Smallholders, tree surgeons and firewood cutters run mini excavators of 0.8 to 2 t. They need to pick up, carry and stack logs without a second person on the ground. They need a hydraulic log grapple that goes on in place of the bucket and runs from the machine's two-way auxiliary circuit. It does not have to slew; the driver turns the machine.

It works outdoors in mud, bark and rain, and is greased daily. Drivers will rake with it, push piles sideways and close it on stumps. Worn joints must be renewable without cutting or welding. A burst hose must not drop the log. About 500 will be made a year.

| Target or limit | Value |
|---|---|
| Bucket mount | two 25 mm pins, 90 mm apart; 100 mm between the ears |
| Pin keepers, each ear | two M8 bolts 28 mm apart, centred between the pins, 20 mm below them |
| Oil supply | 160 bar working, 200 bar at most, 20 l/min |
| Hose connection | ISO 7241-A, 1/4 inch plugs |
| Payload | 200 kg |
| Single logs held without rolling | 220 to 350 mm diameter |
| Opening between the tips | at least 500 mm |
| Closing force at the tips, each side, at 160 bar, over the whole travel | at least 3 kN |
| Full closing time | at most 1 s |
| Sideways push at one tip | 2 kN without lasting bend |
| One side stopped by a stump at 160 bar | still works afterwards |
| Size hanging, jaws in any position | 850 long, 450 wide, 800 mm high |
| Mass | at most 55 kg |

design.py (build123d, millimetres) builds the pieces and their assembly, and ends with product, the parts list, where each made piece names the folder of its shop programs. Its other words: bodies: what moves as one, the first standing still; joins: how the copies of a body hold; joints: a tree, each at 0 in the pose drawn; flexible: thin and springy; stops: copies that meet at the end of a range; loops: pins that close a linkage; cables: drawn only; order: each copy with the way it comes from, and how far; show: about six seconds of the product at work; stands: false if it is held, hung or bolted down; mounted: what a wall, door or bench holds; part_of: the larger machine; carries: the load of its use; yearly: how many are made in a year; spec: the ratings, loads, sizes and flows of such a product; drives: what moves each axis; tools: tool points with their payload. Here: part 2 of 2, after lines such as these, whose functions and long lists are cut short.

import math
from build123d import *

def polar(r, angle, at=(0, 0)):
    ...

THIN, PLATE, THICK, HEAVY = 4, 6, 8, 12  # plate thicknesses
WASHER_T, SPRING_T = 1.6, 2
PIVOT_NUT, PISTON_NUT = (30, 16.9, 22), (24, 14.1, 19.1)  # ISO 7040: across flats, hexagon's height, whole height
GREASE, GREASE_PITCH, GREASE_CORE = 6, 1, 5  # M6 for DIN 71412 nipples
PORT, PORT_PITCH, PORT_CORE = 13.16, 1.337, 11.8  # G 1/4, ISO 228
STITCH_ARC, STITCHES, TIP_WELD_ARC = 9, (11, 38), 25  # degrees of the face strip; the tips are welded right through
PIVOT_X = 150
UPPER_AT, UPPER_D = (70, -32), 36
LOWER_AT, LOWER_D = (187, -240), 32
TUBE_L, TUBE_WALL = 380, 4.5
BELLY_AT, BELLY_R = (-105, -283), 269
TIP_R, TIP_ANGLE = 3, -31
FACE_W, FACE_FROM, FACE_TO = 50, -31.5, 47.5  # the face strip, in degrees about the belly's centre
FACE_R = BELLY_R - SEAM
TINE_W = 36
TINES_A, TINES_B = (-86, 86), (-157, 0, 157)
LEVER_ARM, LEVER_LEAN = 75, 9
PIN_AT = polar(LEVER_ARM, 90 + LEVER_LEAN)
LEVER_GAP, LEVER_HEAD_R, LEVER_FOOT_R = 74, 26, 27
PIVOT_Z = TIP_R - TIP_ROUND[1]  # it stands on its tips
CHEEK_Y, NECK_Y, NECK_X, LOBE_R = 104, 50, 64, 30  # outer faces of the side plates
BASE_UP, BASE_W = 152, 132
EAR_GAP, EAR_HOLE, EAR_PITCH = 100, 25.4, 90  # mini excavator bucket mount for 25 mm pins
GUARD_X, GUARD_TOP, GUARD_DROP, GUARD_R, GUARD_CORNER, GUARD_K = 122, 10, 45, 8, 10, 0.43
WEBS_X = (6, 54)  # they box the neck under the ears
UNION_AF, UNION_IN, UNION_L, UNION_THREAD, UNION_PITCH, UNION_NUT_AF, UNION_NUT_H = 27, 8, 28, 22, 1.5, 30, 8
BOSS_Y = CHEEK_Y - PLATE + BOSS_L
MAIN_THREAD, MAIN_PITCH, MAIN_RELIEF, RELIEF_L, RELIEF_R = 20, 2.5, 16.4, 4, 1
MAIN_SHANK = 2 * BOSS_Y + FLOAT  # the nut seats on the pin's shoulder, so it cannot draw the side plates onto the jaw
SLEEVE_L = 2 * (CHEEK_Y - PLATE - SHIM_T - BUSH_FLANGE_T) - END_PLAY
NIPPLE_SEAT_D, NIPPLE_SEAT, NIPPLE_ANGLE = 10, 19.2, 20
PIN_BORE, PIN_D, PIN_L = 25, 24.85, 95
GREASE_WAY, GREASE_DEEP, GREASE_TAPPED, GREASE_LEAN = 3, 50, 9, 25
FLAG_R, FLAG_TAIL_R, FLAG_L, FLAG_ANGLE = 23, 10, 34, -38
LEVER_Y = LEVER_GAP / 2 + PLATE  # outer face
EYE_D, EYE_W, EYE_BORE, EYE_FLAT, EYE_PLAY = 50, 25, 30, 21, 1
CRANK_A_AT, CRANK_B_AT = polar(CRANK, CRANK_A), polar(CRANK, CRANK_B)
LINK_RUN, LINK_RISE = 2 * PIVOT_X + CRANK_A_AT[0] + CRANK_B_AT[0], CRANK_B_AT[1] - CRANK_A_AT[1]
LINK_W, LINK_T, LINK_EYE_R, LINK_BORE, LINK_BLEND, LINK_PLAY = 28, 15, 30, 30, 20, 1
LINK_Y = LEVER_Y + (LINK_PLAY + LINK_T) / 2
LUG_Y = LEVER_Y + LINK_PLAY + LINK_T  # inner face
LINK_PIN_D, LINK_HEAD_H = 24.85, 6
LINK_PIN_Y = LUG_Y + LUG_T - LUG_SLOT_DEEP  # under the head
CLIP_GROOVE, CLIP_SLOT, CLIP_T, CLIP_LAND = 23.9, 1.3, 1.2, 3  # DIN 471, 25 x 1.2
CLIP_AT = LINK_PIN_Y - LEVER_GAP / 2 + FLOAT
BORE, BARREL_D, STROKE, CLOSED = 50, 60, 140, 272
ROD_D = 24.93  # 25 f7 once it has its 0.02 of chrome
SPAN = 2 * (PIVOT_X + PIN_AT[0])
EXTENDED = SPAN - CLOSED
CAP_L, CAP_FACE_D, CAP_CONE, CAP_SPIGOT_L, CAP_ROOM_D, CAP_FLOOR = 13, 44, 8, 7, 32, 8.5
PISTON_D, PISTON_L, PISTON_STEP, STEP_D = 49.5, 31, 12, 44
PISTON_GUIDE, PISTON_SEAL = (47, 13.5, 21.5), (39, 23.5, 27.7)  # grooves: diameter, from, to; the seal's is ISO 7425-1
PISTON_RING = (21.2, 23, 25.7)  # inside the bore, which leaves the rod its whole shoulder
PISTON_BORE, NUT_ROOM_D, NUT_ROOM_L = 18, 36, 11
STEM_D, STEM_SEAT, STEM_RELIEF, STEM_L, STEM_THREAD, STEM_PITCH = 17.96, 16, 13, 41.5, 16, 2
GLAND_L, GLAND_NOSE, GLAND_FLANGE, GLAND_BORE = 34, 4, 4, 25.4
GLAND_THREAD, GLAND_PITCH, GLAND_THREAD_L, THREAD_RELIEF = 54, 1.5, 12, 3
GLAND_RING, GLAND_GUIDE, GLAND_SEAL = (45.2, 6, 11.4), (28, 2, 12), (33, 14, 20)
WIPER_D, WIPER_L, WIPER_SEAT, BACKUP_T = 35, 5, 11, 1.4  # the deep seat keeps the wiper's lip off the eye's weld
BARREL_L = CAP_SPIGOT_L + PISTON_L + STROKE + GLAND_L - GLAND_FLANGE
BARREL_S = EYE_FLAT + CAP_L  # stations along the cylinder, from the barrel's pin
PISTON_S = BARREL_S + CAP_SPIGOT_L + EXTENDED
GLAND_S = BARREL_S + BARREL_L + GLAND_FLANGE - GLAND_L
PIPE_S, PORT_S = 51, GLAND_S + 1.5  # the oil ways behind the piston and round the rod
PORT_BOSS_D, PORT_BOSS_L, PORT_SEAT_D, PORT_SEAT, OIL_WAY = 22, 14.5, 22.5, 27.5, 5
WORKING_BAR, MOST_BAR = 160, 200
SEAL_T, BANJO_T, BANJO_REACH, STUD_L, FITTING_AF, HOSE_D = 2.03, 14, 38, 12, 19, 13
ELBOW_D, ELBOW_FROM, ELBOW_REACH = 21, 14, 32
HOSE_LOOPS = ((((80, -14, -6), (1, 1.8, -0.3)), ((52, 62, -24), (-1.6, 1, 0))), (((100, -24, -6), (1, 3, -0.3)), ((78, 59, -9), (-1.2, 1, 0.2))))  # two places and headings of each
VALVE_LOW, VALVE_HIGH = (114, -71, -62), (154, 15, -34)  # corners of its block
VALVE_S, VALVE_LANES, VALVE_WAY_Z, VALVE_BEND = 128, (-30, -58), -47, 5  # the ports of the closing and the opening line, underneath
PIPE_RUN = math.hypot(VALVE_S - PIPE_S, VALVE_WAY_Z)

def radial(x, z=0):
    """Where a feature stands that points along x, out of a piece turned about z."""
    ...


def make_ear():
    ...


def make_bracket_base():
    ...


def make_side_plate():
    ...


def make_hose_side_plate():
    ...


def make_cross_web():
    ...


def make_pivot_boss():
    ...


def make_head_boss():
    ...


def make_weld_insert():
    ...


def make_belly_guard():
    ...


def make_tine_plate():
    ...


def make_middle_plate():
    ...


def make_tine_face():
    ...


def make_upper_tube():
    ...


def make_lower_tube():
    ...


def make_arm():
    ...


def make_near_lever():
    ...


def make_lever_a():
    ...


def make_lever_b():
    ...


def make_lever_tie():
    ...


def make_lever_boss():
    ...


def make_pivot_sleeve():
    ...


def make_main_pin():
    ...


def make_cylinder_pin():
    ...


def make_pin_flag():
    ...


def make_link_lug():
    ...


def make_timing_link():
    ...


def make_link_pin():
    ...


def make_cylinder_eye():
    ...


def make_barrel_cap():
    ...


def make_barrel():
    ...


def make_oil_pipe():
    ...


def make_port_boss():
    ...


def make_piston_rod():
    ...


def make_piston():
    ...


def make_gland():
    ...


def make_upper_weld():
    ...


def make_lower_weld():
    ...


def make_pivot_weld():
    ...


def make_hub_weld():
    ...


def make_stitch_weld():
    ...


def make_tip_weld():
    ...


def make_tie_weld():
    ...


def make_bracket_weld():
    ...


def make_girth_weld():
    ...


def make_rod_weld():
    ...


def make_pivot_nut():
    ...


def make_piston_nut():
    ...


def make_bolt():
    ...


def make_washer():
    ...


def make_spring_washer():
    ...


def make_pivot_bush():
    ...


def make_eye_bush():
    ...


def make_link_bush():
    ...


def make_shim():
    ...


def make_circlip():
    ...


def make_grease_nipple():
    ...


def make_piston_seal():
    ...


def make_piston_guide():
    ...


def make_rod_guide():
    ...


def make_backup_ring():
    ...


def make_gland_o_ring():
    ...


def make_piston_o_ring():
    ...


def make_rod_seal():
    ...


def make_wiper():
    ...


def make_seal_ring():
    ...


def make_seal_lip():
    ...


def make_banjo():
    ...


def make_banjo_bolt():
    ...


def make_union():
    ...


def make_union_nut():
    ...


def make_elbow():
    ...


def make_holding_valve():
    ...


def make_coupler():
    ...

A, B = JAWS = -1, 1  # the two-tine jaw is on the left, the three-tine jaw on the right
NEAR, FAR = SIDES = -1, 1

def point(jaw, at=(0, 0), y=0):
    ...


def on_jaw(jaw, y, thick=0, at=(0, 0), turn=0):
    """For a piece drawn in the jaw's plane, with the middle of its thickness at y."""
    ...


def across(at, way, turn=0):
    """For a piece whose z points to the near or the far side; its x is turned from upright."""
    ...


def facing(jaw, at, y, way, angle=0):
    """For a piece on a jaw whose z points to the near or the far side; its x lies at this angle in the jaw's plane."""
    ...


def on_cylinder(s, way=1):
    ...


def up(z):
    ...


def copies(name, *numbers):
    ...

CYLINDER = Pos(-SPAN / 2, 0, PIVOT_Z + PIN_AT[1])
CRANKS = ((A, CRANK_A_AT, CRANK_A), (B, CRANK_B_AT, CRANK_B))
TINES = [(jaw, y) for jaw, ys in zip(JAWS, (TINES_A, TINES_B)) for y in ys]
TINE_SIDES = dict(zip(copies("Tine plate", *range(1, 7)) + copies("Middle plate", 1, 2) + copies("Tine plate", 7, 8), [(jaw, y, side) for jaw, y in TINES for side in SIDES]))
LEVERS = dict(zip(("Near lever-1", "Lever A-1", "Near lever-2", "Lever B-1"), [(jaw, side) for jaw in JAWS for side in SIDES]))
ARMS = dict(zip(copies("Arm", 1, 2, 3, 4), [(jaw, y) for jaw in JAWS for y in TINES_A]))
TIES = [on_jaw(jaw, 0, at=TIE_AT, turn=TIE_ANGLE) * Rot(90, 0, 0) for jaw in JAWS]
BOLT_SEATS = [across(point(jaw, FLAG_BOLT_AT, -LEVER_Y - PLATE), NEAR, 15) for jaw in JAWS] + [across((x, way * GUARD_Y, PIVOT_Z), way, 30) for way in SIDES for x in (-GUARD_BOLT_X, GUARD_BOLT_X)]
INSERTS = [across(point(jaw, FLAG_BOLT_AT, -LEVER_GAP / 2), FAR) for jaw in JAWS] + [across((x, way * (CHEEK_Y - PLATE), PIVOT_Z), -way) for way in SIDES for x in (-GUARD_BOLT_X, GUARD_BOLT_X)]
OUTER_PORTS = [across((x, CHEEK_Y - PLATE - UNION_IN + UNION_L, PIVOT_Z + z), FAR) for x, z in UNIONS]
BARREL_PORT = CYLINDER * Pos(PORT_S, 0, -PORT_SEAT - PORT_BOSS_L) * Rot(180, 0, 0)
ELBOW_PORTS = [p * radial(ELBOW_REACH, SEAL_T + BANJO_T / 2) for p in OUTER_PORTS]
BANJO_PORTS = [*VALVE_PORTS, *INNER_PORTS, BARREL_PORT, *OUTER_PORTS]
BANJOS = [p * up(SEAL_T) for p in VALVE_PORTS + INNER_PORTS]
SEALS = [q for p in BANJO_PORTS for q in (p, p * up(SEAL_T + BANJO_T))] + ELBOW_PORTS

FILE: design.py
# The beads that lie in the open, each with the piece that it is laid after
BEADS = {
    "Upper weld": [(name, facing(jaw, UPPER_AT, y + side * TINE_W / 2, side)) for name, (jaw, y, side) in TINE_SIDES.items()]
    + [(name, facing(B, UPPER_AT, y + side * (TINE_W / 2 - PLATE), -side)) for name, (jaw, y, side) in TINE_SIDES.items() if jaw == B and y * side < 0]
    + [(name, facing(jaw, UPPER_AT, side * LEVER_Y, side)) for name, (jaw, side) in LEVERS.items()]
    + [(name, facing(A, UPPER_AT, side * LEVER_GAP / 2, -side)) for name, (jaw, side) in LEVERS.items() if jaw == A]
    + [(name, facing(B, UPPER_AT, y + side * THICK / 2, side)) for name, (jaw, y) in ARMS.items() if jaw == B for side in SIDES],
    "Lower weld": [(name, facing(jaw, LOWER_AT, y + side * TINE_W / 2, side)) for name, (jaw, y, side) in TINE_SIDES.items()],
    "Stitch weld": [(f"Tine face-{n}", facing(jaw, BELLY_AT, y + side * TINE_W / 2, side, a + STITCH_ARC / 2)) for n, (jaw, y) in enumerate(TINES, 1) for side in SIDES for a in STITCHES],
    "Tip weld": [(f"Tine face-{n}", facing(jaw, BELLY_AT, y + side * TINE_W / 2, side, TIP_ANGLE + TIP_WELD_ARC / 2)) for n, (jaw, y) in enumerate(TINES, 1) for side in SIDES],
    "Hub weld": [(f"Lever boss-{n}", facing(jaw, PIN_AT, side * LEVER_GAP / 2, -side)) for n, (jaw, side) in enumerate(LEVERS.values(), 1)],
    "Tie weld": [(f"Lever tie-{n}", p * Location(Plane((0, side * LEVER_GAP / 2, 0), (0, -side, 0), (0, 0, -1)))) for n, p in enumerate(TIES, 1) for side in SIDES],
    "Pivot weld": [(f"{boss}-{n}", facing(jaw, (0, 0), side * CHEEK_Y, side)) for boss, side in zip(("Pivot boss", "Head boss"), SIDES) for n, jaw in enumerate(JAWS, 1)],
    "Bracket weld": [(f"Ear-{n}", Location(Plane((0, side * (EAR_GAP + THICK) / 2 + way * THICK / 2, PIVOT_Z + BASE_UP + HEAVY), (0, way, 0), (0, 0, 1)))) for n, side in enumerate(SIDES, 1) for way in SIDES]
    + [(name, Location(Plane((0, side * NECK_Y, PIVOT_Z + BASE_UP), (0, side, 0), (0, 0, -1)))) for name, side in zip(("Side plate-1", "Hose side plate-1"), SIDES)],
    "Girth weld": [("Barrel cap-1", on_cylinder(BARREL_S))],
    "Rod weld": [("Cylinder eye-2", on_cylinder(SPAN - EYE_FLAT, -1))],
}


def laid(kind, weld):
    return [place * weld for _, place in BEADS[kind]]


if __name__ == "__main__":
    ear, pivot_boss, tine, middle, face, arm = make_ear(), make_pivot_boss(), make_tine_plate(), make_middle_plate(), make_tine_face(), make_arm()
    upper, lower, near_lever, tie, lever_boss, sleeve = make_upper_tube(), make_lower_tube(), make_near_lever(), make_lever_tie(), make_lever_boss(), make_pivot_sleeve()
    main_pin, cylinder_pin, flag, lug, link_pin, eye = make_main_pin(), make_cylinder_pin(), make_pin_flag(), make_link_lug(), make_link_pin(), make_cylinder_eye()
    nut, bolt, washer, spring_washer, nipple, circlip = make_pivot_nut(), make_bolt(), make_washer(), make_spring_washer(), make_grease_nipple(), make_circlip()
    pivot_bush, eye_bush, link_bush, shim = make_pivot_bush(), make_eye_bush(), make_link_bush(), make_shim()
    seal_ring, seal_lip, banjo, banjo_bolt, coupler = make_seal_ring(), make_seal_lip(), make_banjo(), make_banjo_bolt(), make_coupler()
    web, head_boss, insert, union, union_nut, elbow = make_cross_web(), make_head_boss(), make_weld_insert(), make_union(), make_union_nut(), make_elbow()
    assembly = Compound(children=[
        up(PIVOT_Z + BASE_UP) * make_bracket_base(),  # Bracket base-1
        *[on_jaw(B, way * (EAR_GAP + THICK) / 2, THICK, (-PIVOT_X, BASE_UP + HEAVY)) * ear for way in SIDES],  # Ear
        on_jaw(A, -CHEEK_Y, at=(-PIVOT_X, 0)) * make_side_plate(),  # Side plate-1
        on_jaw(B, CHEEK_Y, at=(-PIVOT_X, 0)) * make_hose_side_plate(),  # Hose side plate-1
        *[up(PIVOT_Z) * radial(x - THICK / 2) * web for x in WEBS_X],  # Cross web
        *[across(point(jaw, y=PLATE - CHEEK_Y), NEAR) * pivot_boss for jaw in JAWS],  # Pivot boss
        *[across(point(jaw, y=CHEEK_Y - PLATE), FAR) * head_boss for jaw in JAWS],  # Head boss
        *[p * insert for p in INSERTS],  # Weld insert
        up(PIVOT_Z - GUARD_DROP) * make_belly_guard(),  # Belly guard-1
        *[across(point(jaw, y=BOSS_Y), NEAR) * main_pin for jaw in JAWS],  # Main pin
        *[across(point(jaw, y=BOSS_Y - MAIN_SHANK), NEAR) * nut for jaw in JAWS],  # Pivot nut
        *[across(point(jaw, y=way * (CHEEK_Y - PLATE)), -way) * shim for jaw in JAWS for way in SIDES],  # Pivot shim
        *[on_jaw(jaw, 0, turn=NIPPLE_ANGLE) * sleeve for jaw in JAWS],  # Pivot sleeve
        *[across(point(jaw, y=way * SLEEVE_L / 2), way) * pivot_bush for jaw in JAWS for way in SIDES],  # Pivot bush
        *[on_jaw(jaw, 0, at=UPPER_AT) * upper for jaw in JAWS],  # Upper tube
        *[on_jaw(jaw, 0, at=LOWER_AT) * lower for jaw in JAWS],  # Lower tube
        *[on_jaw(jaw, y + side * (TINE_W - PLATE) / 2, PLATE) * tine for jaw, y, side in TINE_SIDES.values() if y],  # Tine plate
        *[on_jaw(B, side * (TINE_W - PLATE) / 2, PLATE) * middle for side in SIDES],  # Middle plate
        *[on_jaw(jaw, y, FACE_W, BELLY_AT, FACE_FROM) * face for jaw, y in TINES],  # Tine face
        *[on_jaw(jaw, y, THICK) * arm for jaw, y in ARMS.values()],  # Arm
        *[on_jaw(jaw, PLATE / 2 - LEVER_Y, PLATE) * near_lever for jaw in JAWS],  # Near lever
        on_jaw(A, LEVER_Y - PLATE / 2, PLATE) * make_lever_a(),  # Lever A-1
        on_jaw(B, LEVER_Y - PLATE / 2, PLATE) * make_lever_b(),  # Lever B-1
        *[p * tie for p in TIES],  # Lever tie
        *[across(point(jaw, PIN_AT, way * LEVER_GAP / 2), -way) * lever_boss for jaw, way in LEVERS.values()],  # Lever boss
        *[facing(jaw, (0, 0), LUG_Y, FAR, angle) * lug for jaw, _, angle in CRANKS],  # Link lug
        on_jaw(B, LINK_Y, LINK_T, (-2 * PIVOT_X - CRANK_A_AT[0], CRANK_A_AT[1]), math.degrees(math.atan2(LINK_RISE, LINK_RUN))) * make_timing_link(),  # Timing link-1
        *[on_jaw(jaw, LINK_Y, at=at) * link_bush for jaw, at, _ in CRANKS],  # Link bush
        *[facing(jaw, at, LINK_PIN_Y, NEAR, angle + 90) * link_pin for jaw, at, angle in CRANKS],  # Link pin
        *[across(point(jaw, at, LINK_PIN_Y - CLIP_AT - (CLIP_SLOT - CLIP_T) / 2), NEAR, -90) * circlip for jaw, at, _ in CRANKS],  # Circlip
        *[across(point(jaw, PIN_AT, -LEVER_Y - PLATE), FAR, -jaw * GREASE_LEAN) * cylinder_pin for jaw in JAWS],  # Cylinder pin
        *[on_jaw(jaw, -LEVER_Y - PLATE / 2, PLATE, PIN_AT, FLAG_ANGLE) * flag for jaw in JAWS],  # Pin flag
        *[on_jaw(jaw, 0, at=polar(NIPPLE_SEAT, NIPPLE_ANGLE), turn=NIPPLE_ANGLE) * Rot(0, 90, 0) * nipple for jaw in JAWS],  # Grease nipple
        *[across(point(jaw, PIN_AT, PIN_L - LEVER_Y - PLATE), FAR) * nipple for jaw in JAWS],  # Grease nipple
        *[across(point(jaw, at, LINK_PIN_Y + LINK_HEAD_H), FAR) * nipple for jaw, at, _ in CRANKS],  # Grease nipple
        *[p * washer for p in BOLT_SEATS],  # Washer
        *[p * up(WASHER_T) * spring_washer for p in BOLT_SEATS],  # Spring washer
        *[p * up(WASHER_T + SPRING_T) * bolt for p in BOLT_SEATS],  # Bolt
        *[on_jaw(jaw, 0, at=PIN_AT, turn=180) * eye for jaw in JAWS],  # Cylinder eye
        *[on_jaw(jaw, 0, at=PIN_AT) * eye_bush for jaw in JAWS],  # Eye bush
        on_cylinder(EYE_FLAT) * make_barrel_cap(),  # Barrel cap-1
        on_cylinder(BARREL_S) * make_barrel(),  # Barrel-1
        BARREL_PORT * up(-PORT_BOSS_L) * make_port_boss(),  # Port boss-1
        CYLINDER * Pos(PIPE_S, 0, 0) * Rot(0, math.degrees(math.asin(-VALVE_WAY_Z / PIPE_RUN)), 0) * make_oil_pipe(),  # Oil pipe-1
        CYLINDER * make_holding_valve(),  # Holding valve-1
        on_cylinder(GLAND_S) * make_gland(),  # Gland-1
        on_cylinder(GLAND_S + (GLAND_RING[1] + GLAND_RING[2] - BACKUP_T) / 2) * make_gland_o_ring(),  # Gland O-ring-1
        on_cylinder(GLAND_S + GLAND_RING[2] - BACKUP_T) * make_backup_ring(),  # Backup ring-1
        on_cylinder(GLAND_S + GLAND_GUIDE[1]) * make_rod_guide(),  # Rod guide ring-1
        on_cylinder(GLAND_S + GLAND_SEAL[2], -1) * make_rod_seal(),  # Rod seal-1
        on_cylinder(GLAND_S + GLAND_L - WIPER_SEAT) * make_wiper(),  # Wiper-1
        on_cylinder(PISTON_S + PISTON_L) * make_piston_rod(),  # Piston rod-1
        on_cylinder(PISTON_S) * make_piston(),  # Piston-1
        on_cylinder(PISTON_S + NUT_ROOM_L, -1) * make_piston_nut(),  # Piston nut-1
        on_cylinder(PISTON_S + PISTON_SEAL[1]) * make_piston_seal(),  # Piston seal-1
        on_cylinder(PISTON_S + PISTON_GUIDE[1]) * make_piston_guide(),  # Piston guide ring-1
        on_cylinder(PISTON_S + (PISTON_RING[1] + PISTON_RING[2]) / 2) * make_piston_o_ring(),  # Piston O-ring-1
        *[p * banjo for p in BANJOS],  # Banjo hose end
        *[p * up(BANJO_T + 2 * SEAL_T) * banjo_bolt for p in BANJO_PORTS],  # Banjo bolt
        *[p * seal_ring for p in SEALS],  # Bonded seal ring
        *[p * seal_lip for p in SEALS],  # Bonded seal lip
        *[p * up(UNION_IN - UNION_L) * union for p in OUTER_PORTS],  # Bulkhead union
        *[p * up(UNION_IN - UNION_L + PLATE) * union_nut for p in OUTER_PORTS],  # Bulkhead nut
        *[p * up(SEAL_T) * elbow for p in OUTER_PORTS],  # Elbow
        *[p * up(SEAL_T) * coupler for p in ELBOW_PORTS],  # Coupler plug
        *laid("Upper weld", make_upper_weld()),  # Upper weld
        *laid("Lower weld", make_lower_weld()),  # Lower weld
        *laid("Stitch weld", make_stitch_weld()),  # Stitch weld
        *laid("Tip weld", make_tip_weld()),  # Tip weld
        *laid("Hub weld", make_hub_weld()),  # Hub weld
        *laid("Tie weld", make_tie_weld()),  # Tie weld
        *laid("Pivot weld", make_pivot_weld()),  # Pivot weld
        *laid("Bracket weld", make_bracket_weld()),  # Bracket weld
        *laid("Girth weld", make_girth_weld()),  # Girth weld
        *laid("Rod weld", make_rod_weld()),  # Rod weld
    ])


# ---------------------------------------------------------------- product

def put(names, way=None, travel=None, **more):
    step = {"put": [names] if isinstance(names, str) else names, **more}
    return {**step, "from": way, "travel": travel} if way else step


def made(folder, material, finish, *threads):
    return {"folder": folder, "material": material, "finish": finish, **({"threads": list(threads)} if threads else {})}


def thread(male, d, pitch, start, end):
    return {"male": male, "d": d, "pitch": pitch, "from": list(start), "to": list(end)}


def on_axis(male, d, pitch, z0, z1):
    return thread(male, d, pitch, (0, 0, z0), (0, 0, z1))


def bonded(*numbers):
    return [f"Bonded seal {part}-{n}" for n in numbers for part in ("ring", "lip")]


def filler(what):
    return {"bought": f"MAG filler wire ISO 14341-A G 42 3Si1, laid as {what}", "material": "mild steel", "finish": BLACK}


def beads(*hosts):
    return [f"{kind}-{n}" for kind, row in BEADS.items() for n, (host, _) in enumerate(row, 1) if host in hosts]


def welding(*hosts):
    return put(beads(*hosts), in_place="poured")


def bolted(*numbers):
    return [f"{part}-{n}" for n in numbers for part in ("Washer", "Spring washer", "Bolt")]


RIGHT, LEFT, BACK, FRONT, ABOVE, BELOW = [1, 0, 0], [-1, 0, 0], [0, 1, 0], [0, -1, 0], [0, 0, 1], [0, 0, -1]
S355, BLACK, ZINC = "structural steel S355", "gloss black paint", "zinc steel"
BONDED = "bonded seal G 1/4, 13.74 x 20.57 x 2.03, nitrile, 400 bar"
PUSH = math.pi / 4 * BORE**2 / 10  # newtons a bar
JAW_RANGE = [-2, 58]  # the hinges have no stops of their own: the stroke ends them within a degree of these
HOSE_MOUTH = Pos(BANJO_REACH - 2, 0, BANJO_T / 2)
TIP_AT = polar(FACE_R - THIN, FACE_FROM, BELLY_AT)


def jaw_parts(n):
    """The names on jaw A (1) or B (2); what stands in pairs is near side first."""
    jaw = JAWS[n - 1]
    plates, levers, arms = ([name for name, place in table.items() if place[0] == jaw] for table in (TINE_SIDES, LEVERS, ARMS))
    return {"sleeve": f"Pivot sleeve-{n}", "upper": f"Upper tube-{n}", "lower": f"Lower tube-{n}", "lug": f"Link lug-{n}", "tie": f"Lever tie-{n}", "insert": f"Weld insert-{n}",
            "levers": levers, "bosses": copies("Lever boss", 2 * n - 1, 2 * n), "arms": arms, "plates": plates, "faces": copies("Tine face", *((1, 2), (3, 4, 5))[n - 1]),
            "bushes": copies("Pivot bush", 2 * n - 1, 2 * n), "nipples": copies("Grease nipple", n, n + 2, n + 4)}


def jaw_body(n):
    parts = [c for v in jaw_parts(n).values() for c in ([v] if isinstance(v, str) else v)]
    return parts + beads(*parts) + [f"{part}-{n}" for part in ("Cylinder pin", "Pin flag", "Link pin", "Circlip")] + bolted(n)


def jaw_joins(n):
    j = jaw_parts(n)
    welds = [(plate, j[tube]) for plate in j["levers"] + j["arms"] for tube in ("sleeve", "upper")] + [(j["lug"], j["sleeve"]), (f"Cylinder pin-{n}", f"Pin flag-{n}")]
    welds += [(plate, j[tube]) for plate in j["plates"] for tube in ("upper", "lower")] + [(plate, j["faces"][k // 2]) for k, plate in enumerate(j["plates"])]
    welds += [*zip(j["levers"], j["bosses"]), *[(plate, j["tie"]) for plate in j["levers"]], (j["levers"][0], j["insert"])]
    return [[a, b, "weld"] for a, b in welds] + [[bush, j["sleeve"], "press"] for bush in j["bushes"]]


def jaw_order(n):
    """The plates go on the tubes from the middle outward, each welded before the next one covers it."""
    j, jaw = jaw_parts(n), JAWS[n - 1]
    plates = j["plates"]
    inward = [-jaw, 0, 0]

    def pair(near, far):
        return [put(near, FRONT, TUBE_L), put(far, BACK, TUBE_L)] + ([welding(near, far)] if beads(near, far) else [])

    steps = [{"group": f"{name} {n}", "steps": [put(plate), put(boss, way, 40), welding(boss)]} for name, plate, boss, way in zip(("near lever", "far lever"), j["levers"], j["bosses"], (BACK, FRONT))]
    steps[0]["steps"].append(put(j["insert"], BACK, 20))
    steps.append(put([j["sleeve"], j["upper"], j["lower"]]))
    if jaw == B:
        steps += pair(plates[2], plates[3])
    steps += [*pair(f"@near lever {n}", f"@far lever {n}"), welding(*j["levers"]), put(j["lug"], BACK, TUBE_L), put(j["tie"], [jaw, 0, 1], 100), welding(j["tie"])]
    if jaw == A:
        steps += pair(plates[1], plates[2]) + pair(*j["arms"]) + pair(plates[0], plates[3])
    else:
        steps += pair(*j["arms"]) + pair(plates[1], plates[4]) + pair(plates[0], plates[5])
    steps += [put(j["faces"], inward, 300), welding(*j["faces"]), *pair(*j["bushes"]), put(j["nipples"][0], [jaw * math.cos(math.radians(NIPPLE_ANGLE)), 0, math.sin(math.radians(NIPPLE_ANGLE))], 200)]
    return {"group": f"jaw {'AB'[n - 1]}", "steps": steps}


def bolt_order(numbers, way):
    return [put(copies(part, *numbers), way, 160) for part in ("Washer", "Spring washer", "Bolt")]


def flag_pin_order(n):
    return [{"group": f"flag pin {n}", "steps": [put(f"Cylinder pin-{n}"), put(f"Pin flag-{n}", BACK, 110), put(f"Grease nipple-{n + 2}", BACK, 20)]}, put(f"@flag pin {n}", FRONT, 260), *bolt_order([n], FRONT)]


def link_pin_order(n):
    return [{"group": f"link pin {n}", "steps": [put(f"Link pin-{n}"), put(f"Grease nipple-{n + 4}", BACK, 20)]}, put(f"@link pin {n}", BACK, 200), put(f"Circlip-{n}", path=[[0, -6, 0], [0, 0, -130], [0, -250, 0]])]


def banjo_order(n, banjo, way, travel=50):
    return [put(names, way, travel) for names in (bonded(2 * n - 1), banjo, bonded(2 * n), f"Banjo bolt-{n}")]


def union_order(n):
    """The hose is tightened on its union in the open; the union then goes through the side plate from inside."""
    return [{"group": f"union {n}", "steps": [put(f"Bulkhead union-{n}"), *banjo_order(n + 2, f"Banjo hose end-{n + 2}", FRONT)]}, put(f"@union {n}", path=[[0, -25, 0], [0, 0, -100], [0, 250, 0]]), put(f"Bulkhead nut-{n}", BACK, 100)]


def tip_load(jaw, tines, face):
    """The near tine's share of the grip at working pressure, pressing its tip open."""
    reach = math.hypot(*TIP_AT)
    return {"on": f"Tine face-{face}", "newtons": round(PUSH * WORKING_BAR * LEVER_ARM / reach / len(tines)), "way": [-jaw * TIP_AT[1] / reach, 0, TIP_AT[0] / reach], "at": point(jaw, TIP_AT, tines[0])}


def flow(start, end):
    return {"of": "hydraulic oil", "bar": MOST_BAR, "in": list(start.position), "out": list(end.position)}


def hose(n):
    """From the valve's banjo round a level loop, under the link, to the banjo on the side plate."""
    ends = [(p * Pos(BANJO_REACH, 0, BANJO_T / 2)).position for p in (BANJOS[n], BANJOS[n + 2])]
    ways = [(p * Pos(1, 0, 0)).position - p.position for p in (BANJOS[n], BANJOS[n + 2])]
    loop = [[body, [x, y, PIVOT_Z + z], list(heading)] for body, ((x, y, z), heading) in zip(("barrel", "frame"), HOSE_LOOPS[n])]
    return {"d": HOSE_D, "finish": "black rubber", "through": [["barrel", list(ends[0]), list(ways[0])], *loop, ["frame", list(ends[1]), list(-ways[1])]]}


product = {
    "name": "Hydraulic log grapple",
    "yearly": 500,
    "part_of": "mini excavator",
    "pieces": {
        "Bracket base": made("bracket_base", S355, BLACK),
        "Ear": made("ear", S355, BLACK),
        "Side plate": made("side_plate", S355, BLACK),
        "Hose side plate": made("hose_side_plate", S355, BLACK),
        "Cross web": made("cross_web", S355, BLACK),
        "Pivot boss": made("pivot_boss", S355, BLACK),
        "Head boss": made("head_boss", S355, BLACK),
        "Weld insert": made("weld_insert", S355, BLACK),
        "Belly guard": made("belly_guard", S355, BLACK),
        "Main pin": made("main_pin", "alloy steel 42CrMo4", ZINC),
        "Pivot sleeve": made("pivot_sleeve", S355, BLACK),
        "Upper tube": made("upper_tube", S355, BLACK),
        "Lower tube": made("lower_tube", S355, BLACK),
        "Tine plate": made("tine_plate", S355, BLACK),
        "Middle plate": made("middle_plate", S355, BLACK),
        "Tine face": made("tine_face", S355, BLACK),
        "Arm": made("arm", S355, BLACK),
        "Lever A": made("lever_a", S355, BLACK),
        "Lever B": made("lever_b", S355, BLACK),
        "Near lever": made("near_lever", S355, BLACK),
        "Lever tie": made("lever_tie", S355, BLACK),
        "Lever boss": made("lever_boss", S355, BLACK),
        "Link lug": made("link_lug", S355, BLACK),
        "Timing link": made("timing_link", S355, BLACK),
        "Link pin": made("link_pin", "alloy steel 42CrMo4", ZINC),
        "Cylinder pin": made("cylinder_pin", "alloy steel 42CrMo4", ZINC),
        "Pin flag": made("pin_flag", "mild steel S235", ZINC),
        "Cylinder eye": made("cylinder_eye", S355, BLACK),
        "Barrel cap": made("barrel_cap", S355, BLACK),
        "Barrel": made("barrel", S355, BLACK, on_axis(False, GLAND_THREAD, GLAND_PITCH, BARREL_L - GLAND_THREAD_L, BARREL_L)),
        "Port boss": made("port_boss", S355, BLACK),
        "Oil pipe": made("oil_pipe", S355, BLACK),
        "Gland": made("gland", "steel C45", "blackened steel", on_axis(True, GLAND_THREAD, GLAND_PITCH, GLAND_L - GLAND_FLANGE - GLAND_THREAD_L, GLAND_L - GLAND_FLANGE - THREAD_RELIEF)),
        "Piston rod": made("piston_rod", "steel C45", "chrome", on_axis(True, STEM_THREAD, STEM_PITCH, -STEM_L, -STEM_SEAT - RELIEF_L)),
        "Piston": made("piston", "steel C45", "steel"),
        "Upper weld": filler("a 5 mm fillet round a 36 mm tube"),
        "Lower weld": filler("a 5 mm fillet round a 32 mm tube"),
        "Stitch weld": filler("a 4 mm fillet, 42 long"),
        "Tip weld": filler("a 4 mm fillet, 117 long"),
        "Hub weld": filler("a 4 mm fillet round a 36 mm boss"),
        "Tie weld": filler("a 4 mm fillet, 32 long"),
        "Pivot weld": filler("a 5 mm fillet round a 42 mm boss"),
        "Bracket weld": filler("a 7 mm fillet, 122 long"),
        "Girth weld": filler("a butt weld round a 60 mm tube"),
        "Rod weld": {**filler("a butt weld round a 25 mm rod"), "finish": "steel"},
        "Pivot nut": {"bought": "regular-height nylon-insert lock nut M20, ISO 7040, class 8", "material": ZINC, "finish": ZINC, "grams": 68, "threads": [on_axis(False, MAIN_THREAD, MAIN_PITCH, 0, PIVOT_NUT[2])]},
        "Piston nut": {"bought": "regular-height nylon-insert lock nut M16, ISO 7040, class 10", "material": ZINC, "finish": ZINC, "grams": 37, "threads": [on_axis(False, STEM_THREAD, STEM_PITCH, 0, PISTON_NUT[2])]},
        "Pivot shim": {"bought": "shim ring 25 x 35 x 1, steel, DIN 988", "material": "steel strip, cold rolled", "finish": "steel", "grams": 3.7},
        "Bolt": {"bought": "ISO4017 M8x20", "finish": ZINC},
        "Washer": {"bought": "ISO7089 M8", "finish": ZINC},
        "Spring washer": {"bought": "spring lock washer M8, DIN 127 B, 8.1 x 14.8 x 2", "material": ZINC, "finish": ZINC, "grams": 1.6},
        "Pivot bush": {"bought": "hardened steel flanged bush 25 x 30 u6 x 31.5, flange 38, 60 HRC, with grease grooves", "material": "hardened steel", "finish": "steel", "grams": 58},
        "Eye bush": {"bought": "hardened steel bush 25 x 30 u6 x 25, 60 HRC, with grease grooves", "material": "hardened steel", "finish": "steel", "grams": 42},
        "Link bush": {"bought": "hardened steel bush 25 x 30 u6 x 15, 60 HRC, with grease grooves", "material": "hardened steel", "finish": "steel", "grams": 25},
        "Circlip": {"bought": "shaft circlip DIN 471 25 x 1.2, groove 23.9 x 1.3", "material": "spring steel", "finish": "blackened spring steel", "grams": 1.8, "flexible": True},
        "Grease nipple": {"bought": "straight cone grease nipple, M6 x 1", "material": ZINC, "finish": ZINC, "grams": 3.1, "threads": [on_axis(True, GREASE, GREASE_PITCH, -5.5, 0)]},
        "Piston seal": {"bought": "double-acting piston seal 50 x 39 x 4.2, ISO 7425-1, polyurethane, 400 bar", "material": "polyurethane rubber", "finish": "blue", "grams": 4},
        "Piston guide ring": {"bought": "split guide ring 50 x 47 x 8, bronze-filled PTFE tape 1.5", "material": "PTFE", "finish": "brown plastic", "grams": 5, "flexible": True},
        "Rod guide ring": {"bought": "split guide ring 25 x 28 x 10, bronze-filled PTFE tape 1.5", "material": "PTFE", "finish": "brown plastic", "grams": 3.5, "flexible": True},
        "Backup ring": {"bought": "split backup ring 45.2 x 50 x 1.4, PTFE", "material": "PTFE", "finish": "white plastic", "grams": 1, "flexible": True},
        "Gland O-ring": {"bought": "ORING 45x3", "material": "rubber NBR", "finish": "black rubber"},
        "Piston O-ring": {"bought": "ORING 17.5x2", "material": "rubber NBR", "finish": "black rubber"},
        "Rod seal": {"bought": "hydraulic rod seal 25 x 33 x 5, polyurethane u-cup, 400 bar", "material": "polyurethane rubber", "finish": "blue", "grams": 1.8},
        "Wiper": {"bought": "press-in rod wiper 25 x 35 x 5/8, nitrile in a steel case", "material": "rubber NBR", "finish": "black rubber", "grams": 6},
        "Banjo hose end": {"bought": "crimped banjo hose end G 1/4 for DN6 hose, 315 bar, black zinc", "material": ZINC, "finish": "blackened steel", "grams": 55},
        "Banjo bolt": {"bought": "banjo bolt G 1/4 x 28, 315 bar", "material": ZINC, "finish": ZINC, "grams": 36, "threads": [on_axis(True, PORT, PORT_PITCH, -SEAL_T - BANJO_T - STUD_L, -SEAL_T - BANJO_T)]},
        # Ring and lip are one vulcanised seal, listed apart for their two materials
        "Bonded seal ring": {"bought": BONDED, "material": ZINC, "finish": ZINC, "grams": 2},
        "Bonded seal lip": {"bought": BONDED, "material": "rubber NBR", "finish": "black", "grams": 0.15},
        "Holding valve": {"bought": "single overcentre valve, load holding with relief at 210 bar, pilot 4:1, 30 l/min, 350 bar; ports G 1/4, banjo eye and 10 L pipe union", "material": "aluminium", "finish": "aluminium", "grams": 460,
                          "threads": [thread(False, PORT, PORT_PITCH, (VALVE_S, y, VALVE_LOW[2]), (VALVE_S, y, VALVE_LOW[2] + STUD_L)) for y in VALVE_LANES]},
        "Bulkhead union": {"bought": "hydraulic bulkhead union G 1/4 female both ends, M22 x 1.5 outside, 315 bar", "material": ZINC, "finish": ZINC, "grams": 69,
                           "threads": [on_axis(False, PORT, PORT_PITCH, -UNION_IN, UNION_L - UNION_IN), on_axis(True, UNION_THREAD, UNION_PITCH, 2 * UNION_PITCH, UNION_L - UNION_IN)]},
        "Bulkhead nut": {"bought": "bulkhead lock nut M22 x 1.5, DIN 80705", "material": ZINC, "finish": ZINC, "grams": 25, "threads": [on_axis(False, UNION_THREAD, UNION_PITCH, 0, UNION_NUT_H)]},
        "Elbow": {"bought": "hydraulic banjo elbow G 1/4 eye to G 1/4 female, 315 bar", "material": ZINC, "finish": ZINC, "grams": 58,
                  "threads": [thread(False, PORT, PORT_PITCH, (ELBOW_REACH, 0, BANJO_T / 2), (ELBOW_REACH - STUD_L - 1, 0, BANJO_T / 2))]},
        "Coupler plug": {"bought": "hydraulic quick coupler plug ISO 7241-A 1/4 inch, G 1/4 male, 315 bar", "material": ZINC, "finish": ZINC, "grams": 50, "threads": [on_axis(True, PORT, PORT_PITCH, -STUD_L, 0)]},
    },
    "bodies": {
        "frame": ["Bracket base-1"],
        "jaw A": jaw_body(1),
        "jaw B": jaw_body(2),
        "barrel": ["Barrel-1", "Barrel cap-1", "Cylinder eye-1", "Eye bush-1", "Gland-1", "Gland O-ring-1", "Backup ring-1", "Rod guide ring-1", "Rod seal-1", "Wiper-1",
                   "Girth weld-1", "Port boss-1", "Oil pipe-1", "Holding valve-1", *copies("Banjo hose end", 1, 2), *copies("Banjo bolt", 1, 2, 5), *bonded(1, 2, 3, 4, 9, 10)],
        "rod": ["Piston rod-1", "Rod weld-1", "Cylinder eye-2", "Eye bush-2", "Piston-1", "Piston nut-1", "Piston seal-1", "Piston guide ring-1", "Piston O-ring-1"],
        "link": ["Timing link-1", *copies("Link bush", 1, 2)],
    },

    # Welds are MAG: fillets of 5 mm round the tubes and pivot bosses, 7 mm on the bracket and the lugs, 3 mm round inserts and the pipe, 4 mm elsewhere.
    # A plate is welded on the sides that are open when it goes on. Cap and rod are butt welded to full depth; the cap's eye fills its two flares, 6 mm deep.
    # Beads that the frame or a tine covers are not drawn
    "joins": [
        *[[plate, "Bracket base-1", "weld"] for plate in ("Ear-1", "Ear-2", "Side plate-1", "Hose side plate-1", "Cross web-1", "Cross web-2")],
        *[[piece, "Side plate-1", "weld"] for piece in [*copies("Cross web", 1, 2), *copies("Pivot boss", 1, 2), *copies("Weld insert", 3, 4)]],
        *[[piece, "Hose side plate-1", "weld"] for piece in [*copies("Cross web", 1, 2), *copies("Head boss", 1, 2), *copies("Weld insert", 5, 6)]],
        *jaw_joins(1), *jaw_joins(2), *[[plate, "Pivot sleeve-2", "weld"] for plate in copies("Middle plate", 1, 2)],
        *[[f"{kind}-{n}", host, "weld"] for kind, row in BEADS.items() for n, (host, _) in enumerate(row, 1)],
        *[[part, "Barrel-1", "weld"] for part in ("Barrel cap-1", "Port boss-1", "Oil pipe-1")],
        ["Oil pipe-1", "Holding valve-1", "crimp"],  # the cutting ring
        ["Cylinder eye-1", "Barrel cap-1", "weld"], ["Cylinder eye-2", "Piston rod-1", "weld"],
        *[[f"Eye bush-{n}", f"Cylinder eye-{n}", "press"] for n in (1, 2)],
        *[[bush, "Timing link-1", "press"] for bush in copies("Link bush", 1, 2)],
        ["Wiper-1", "Gland-1", "press"],
    ],
    "joints": [
        {"name": "jaw A", "type": "hinge", "on": "frame", "moves": "jaw A", "at": point(A), "axis": FRONT, "range": JAW_RANGE},
        {"name": "jaw B", "type": "hinge", "on": "frame", "moves": "jaw B", "at": point(B), "axis": BACK, "range": JAW_RANGE},
        {"name": "barrel eye", "type": "hinge", "on": "jaw A", "moves": "barrel", "at": point(A, PIN_AT), "axis": BACK, "range": JAW_RANGE},
        {"name": "stroke", "type": "slide", "on": "barrel", "moves": "rod", "at": (on_cylinder(GLAND_S).position), "axis": RIGHT, "range": [-EXTENDED, STROKE - EXTENDED]},
        {"name": "link eye", "type": "hinge", "on": "jaw A", "moves": "link", "at": point(A, CRANK_A_AT, LINK_Y), "axis": BACK, "range": [JAW_RANGE[0], JAW_RANGE[1] + 1]},
    ],
    "loops": [
        {"between": ["rod", "jaw B"], "at": point(B, PIN_AT), "axis": BACK},
        {"between": ["link", "jaw B"], "at": point(B, CRANK_B_AT, LINK_Y), "axis": BACK},
    ],
    "stops": [
        {"joint": "stroke", "at": -EXTENDED, "between": ["Piston-1", "Barrel cap-1"]},
        {"joint": "stroke", "at": STROKE - EXTENDED, "between": ["Piston-1", "Gland-1"]},
    ],
    "drives": [{"joint": "stroke", "by": ["Barrel-1", "Piston-1"], "rated": round(PUSH * WORKING_BAR), "peak": round(PUSH * MOST_BAR), "speed": 170}],
    "tools": [{"on": "Tine face-4", "at": point(B, TIP_AT), "payload_kg": 200}],
    # Supply: the carrier's two-way auxiliary circuit, 160 bar (200 at most), 20 l/min; there are no electrics.
    # Close: Coupler plug-1, Elbow-1, Bulkhead union-1, inner hose, Holding valve-1, Oil pipe-1, behind the piston.
    # Open: Coupler plug-2, Elbow-2, Bulkhead union-2, outer hose, Holding valve-1, Port boss-1, round the rod.
    # The valve shuts the oil in behind the piston until the opening line pilots it, so a burst hose drops no log; prying is relieved at 210 bar.
    # The carrier's hydraulic lockout is the emergency stop. A blocked opening line reaches 266 bar, which hoses and fittings bear.
    # The hoses are DN6 compact two-wire, 400 bar, least bend radius 45, and 250 long between their ferrules. Their loops lie one inside
    # the other, 4 clear of everything over the whole stroke; each is drawn through two points of a loop that really rolls
    "cables": [hose(0), hose(1)],
    "order": [
        # After a weldment's last weld its pin bores are finished and it is coated; only then do bushes, nipples and seals go in.
        jaw_order(1),
        jaw_order(2),
        {"group": "barrel", "steps": [put("Barrel-1"), put("Port boss-1", BELOW, 30), put("Oil pipe-1", BACK, 30), put("Barrel cap-1", LEFT, 30), welding("Barrel cap-1"), put("Cylinder eye-1", LEFT, 30), put("Eye bush-1", FRONT, 60)]},
        {"group": "gland", "steps": [put("Gland-1"), put("Rod guide ring-1", in_place="opened"), put("Rod seal-1", RIGHT, 30), put("Wiper-1", RIGHT, 20), put("Backup ring-1", in_place="opened"), put("Gland O-ring-1", LEFT, 30)]},
        {"group": "piston", "steps": [put("Piston-1"), put("Piston seal-1", RIGHT, 20), put("Piston guide ring-1", in_place="opened"), put("Piston O-ring-1", RIGHT, 20)]},
        # The gland passes the rod's thread and shoulder over a fitting sleeve.
        {"group": "rod", "steps": [put("Piston rod-1"), put("Cylinder eye-2", RIGHT, 30), welding("Cylinder eye-2"), put("Eye bush-2", FRONT, 60), put("@gland", LEFT, 230), put("@piston", LEFT, 60), put("Piston nut-1", LEFT, 40)]},
        # The gland is screwed home on thread-locker with a face spanner at the end of the rod's way in
        # Cylinder and valve are then tested together at 300 bar, with both ports fed.
        {"group": "cylinder", "steps": [put("@barrel"), put("@rod", RIGHT, 230), put(bonded(9), BELOW, 50), put("Holding valve-1", FRONT, 100), put(bonded(10), BELOW, 50), put("Banjo bolt-5", BELOW, 50)]},
        {"group": "link", "steps": [put("Timing link-1"), put(copies("Link bush", 1, 2), FRONT, 30)]},
        {"group": "near side", "steps": [put("Side plate-1"), put(copies("Pivot boss", 1, 2), FRONT, 30), welding(*copies("Pivot boss", 1, 2)), put(copies("Weld insert", 3, 4), BACK, 20)]},
        {"group": "far side", "steps": [put("Hose side plate-1"), put(copies("Head boss", 1, 2), BACK, 30), welding(*copies("Head boss", 1, 2)), put(copies("Weld insert", 5, 6), FRONT, 20)]},
        # The ears are welded on two dummy pins, and the side plates clamped against the webs, each of which is welded from its open end of the frame.
        {"group": "frame", "steps": [put("Bracket base-1"), put(copies("Ear", 1, 2), ABOVE, 30), welding(*copies("Ear", 1, 2)), put(copies("Cross web", 1, 2), BELOW, 30), put("@near side", FRONT, 100), put("@far side", BACK, 100),
                                     welding("Side plate-1", "Hose side plate-1"), *union_order(2), *union_order(1)]},
        put("@jaw A"),
        put("@cylinder", RIGHT, 100),
        *flag_pin_order(1),
        put("@jaw B", RIGHT, 100),
        *flag_pin_order(2),
        put("@link", path=[[-34, 0, -30], [0, 0, -100], [0, 250, 0]]),
        *link_pin_order(1),
        *link_pin_order(2),
        put("@frame", ABOVE, 200),
        put(copies("Pivot shim", 1, 2, 3, 4), BELOW, 100),
        put(copies("Main pin", 1, 2), BACK, 350),
        put(copies("Pivot nut", 1, 2), FRONT, 100),
        *banjo_order(1, "Banjo hose end-1", BELOW, 120),
        *banjo_order(2, "Banjo hose end-2", BELOW, 120),
        put("Belly guard-1", path=[[0, 0, -110], [0, -320, 0]]),
        *bolt_order([3, 4], FRONT),
        *bolt_order([5, 6], BACK),
        *banjo_order(6, "Elbow-1", BACK, 100),
        *banjo_order(7, "Elbow-2", BACK, 100),
        put(bonded(15, 16), ABOVE, 250), put(copies("Coupler plug", 1, 2), ABOVE, 250),
    ],
    "show": [
        {"move": {"stroke": STROKE - EXTENDED}, "seconds": 1.8},
        {"move": {"stroke": -EXTENDED}, "seconds": 1.5},
        {"move": {"stroke": 0.7 * STROKE}, "seconds": 1.5},
        {"move": {"stroke": 0}, "seconds": 1.2},
    ],
    "carries": [{"on": copies("Tine face", 1, 2, 3, 4, 5), "newtons": 3000}],
    "stands": False,  # in use it hangs on the carrier's two pins; it is parked on its open tines
    "mounted": copies("Ear", 1, 2),
    "spec": {
        "grams": 42000,
        "mates": [["Ear-1", f"holes {EAR_PITCH}"], ["Bulkhead union-1", "G1/4"]],
        "work": [{"drive": "stroke", "by": "fluid", "out": "jaw B", "travel": 58, "newtons": 3000 * round(math.hypot(*TIP_AT)), "rated": round(PUSH * WORKING_BAR)}],
        # Each line has two rigid passages, which its hose joins.
        "flows": [*[flow(ELBOW_PORTS[n] * up(30), BANJOS[n + 2] * HOSE_MOUTH) for n in (0, 1)],
                  flow(BANJOS[0] * HOSE_MOUTH, on_cylinder(EYE_FLAT + CAP_FLOOR + 2)), flow(BANJOS[1] * HOSE_MOUTH, on_cylinder(GLAND_S - STROKE / 2) * Pos((BORE + ROD_D) / 4, 0))],
        "loads": [{"in": "Barrel-1", "bar": MOST_BAR}, *[tip_load(jaw, tines, face) for jaw, tines, face in ((A, TINES_A, 1), (B, TINES_B, 3))],
                  {"joint": "jaw B", "newton_metres": round(2 * PUSH * WORKING_BAR * PIN_AT[1] / 1000)},  # stopped by a stump, it takes the other jaw's torque too
                  {"on": "Tine face-4", "newtons": 2000, "way": BACK, "at": point(B, TIP_AT)}],  # slewed against a pile
    },
}
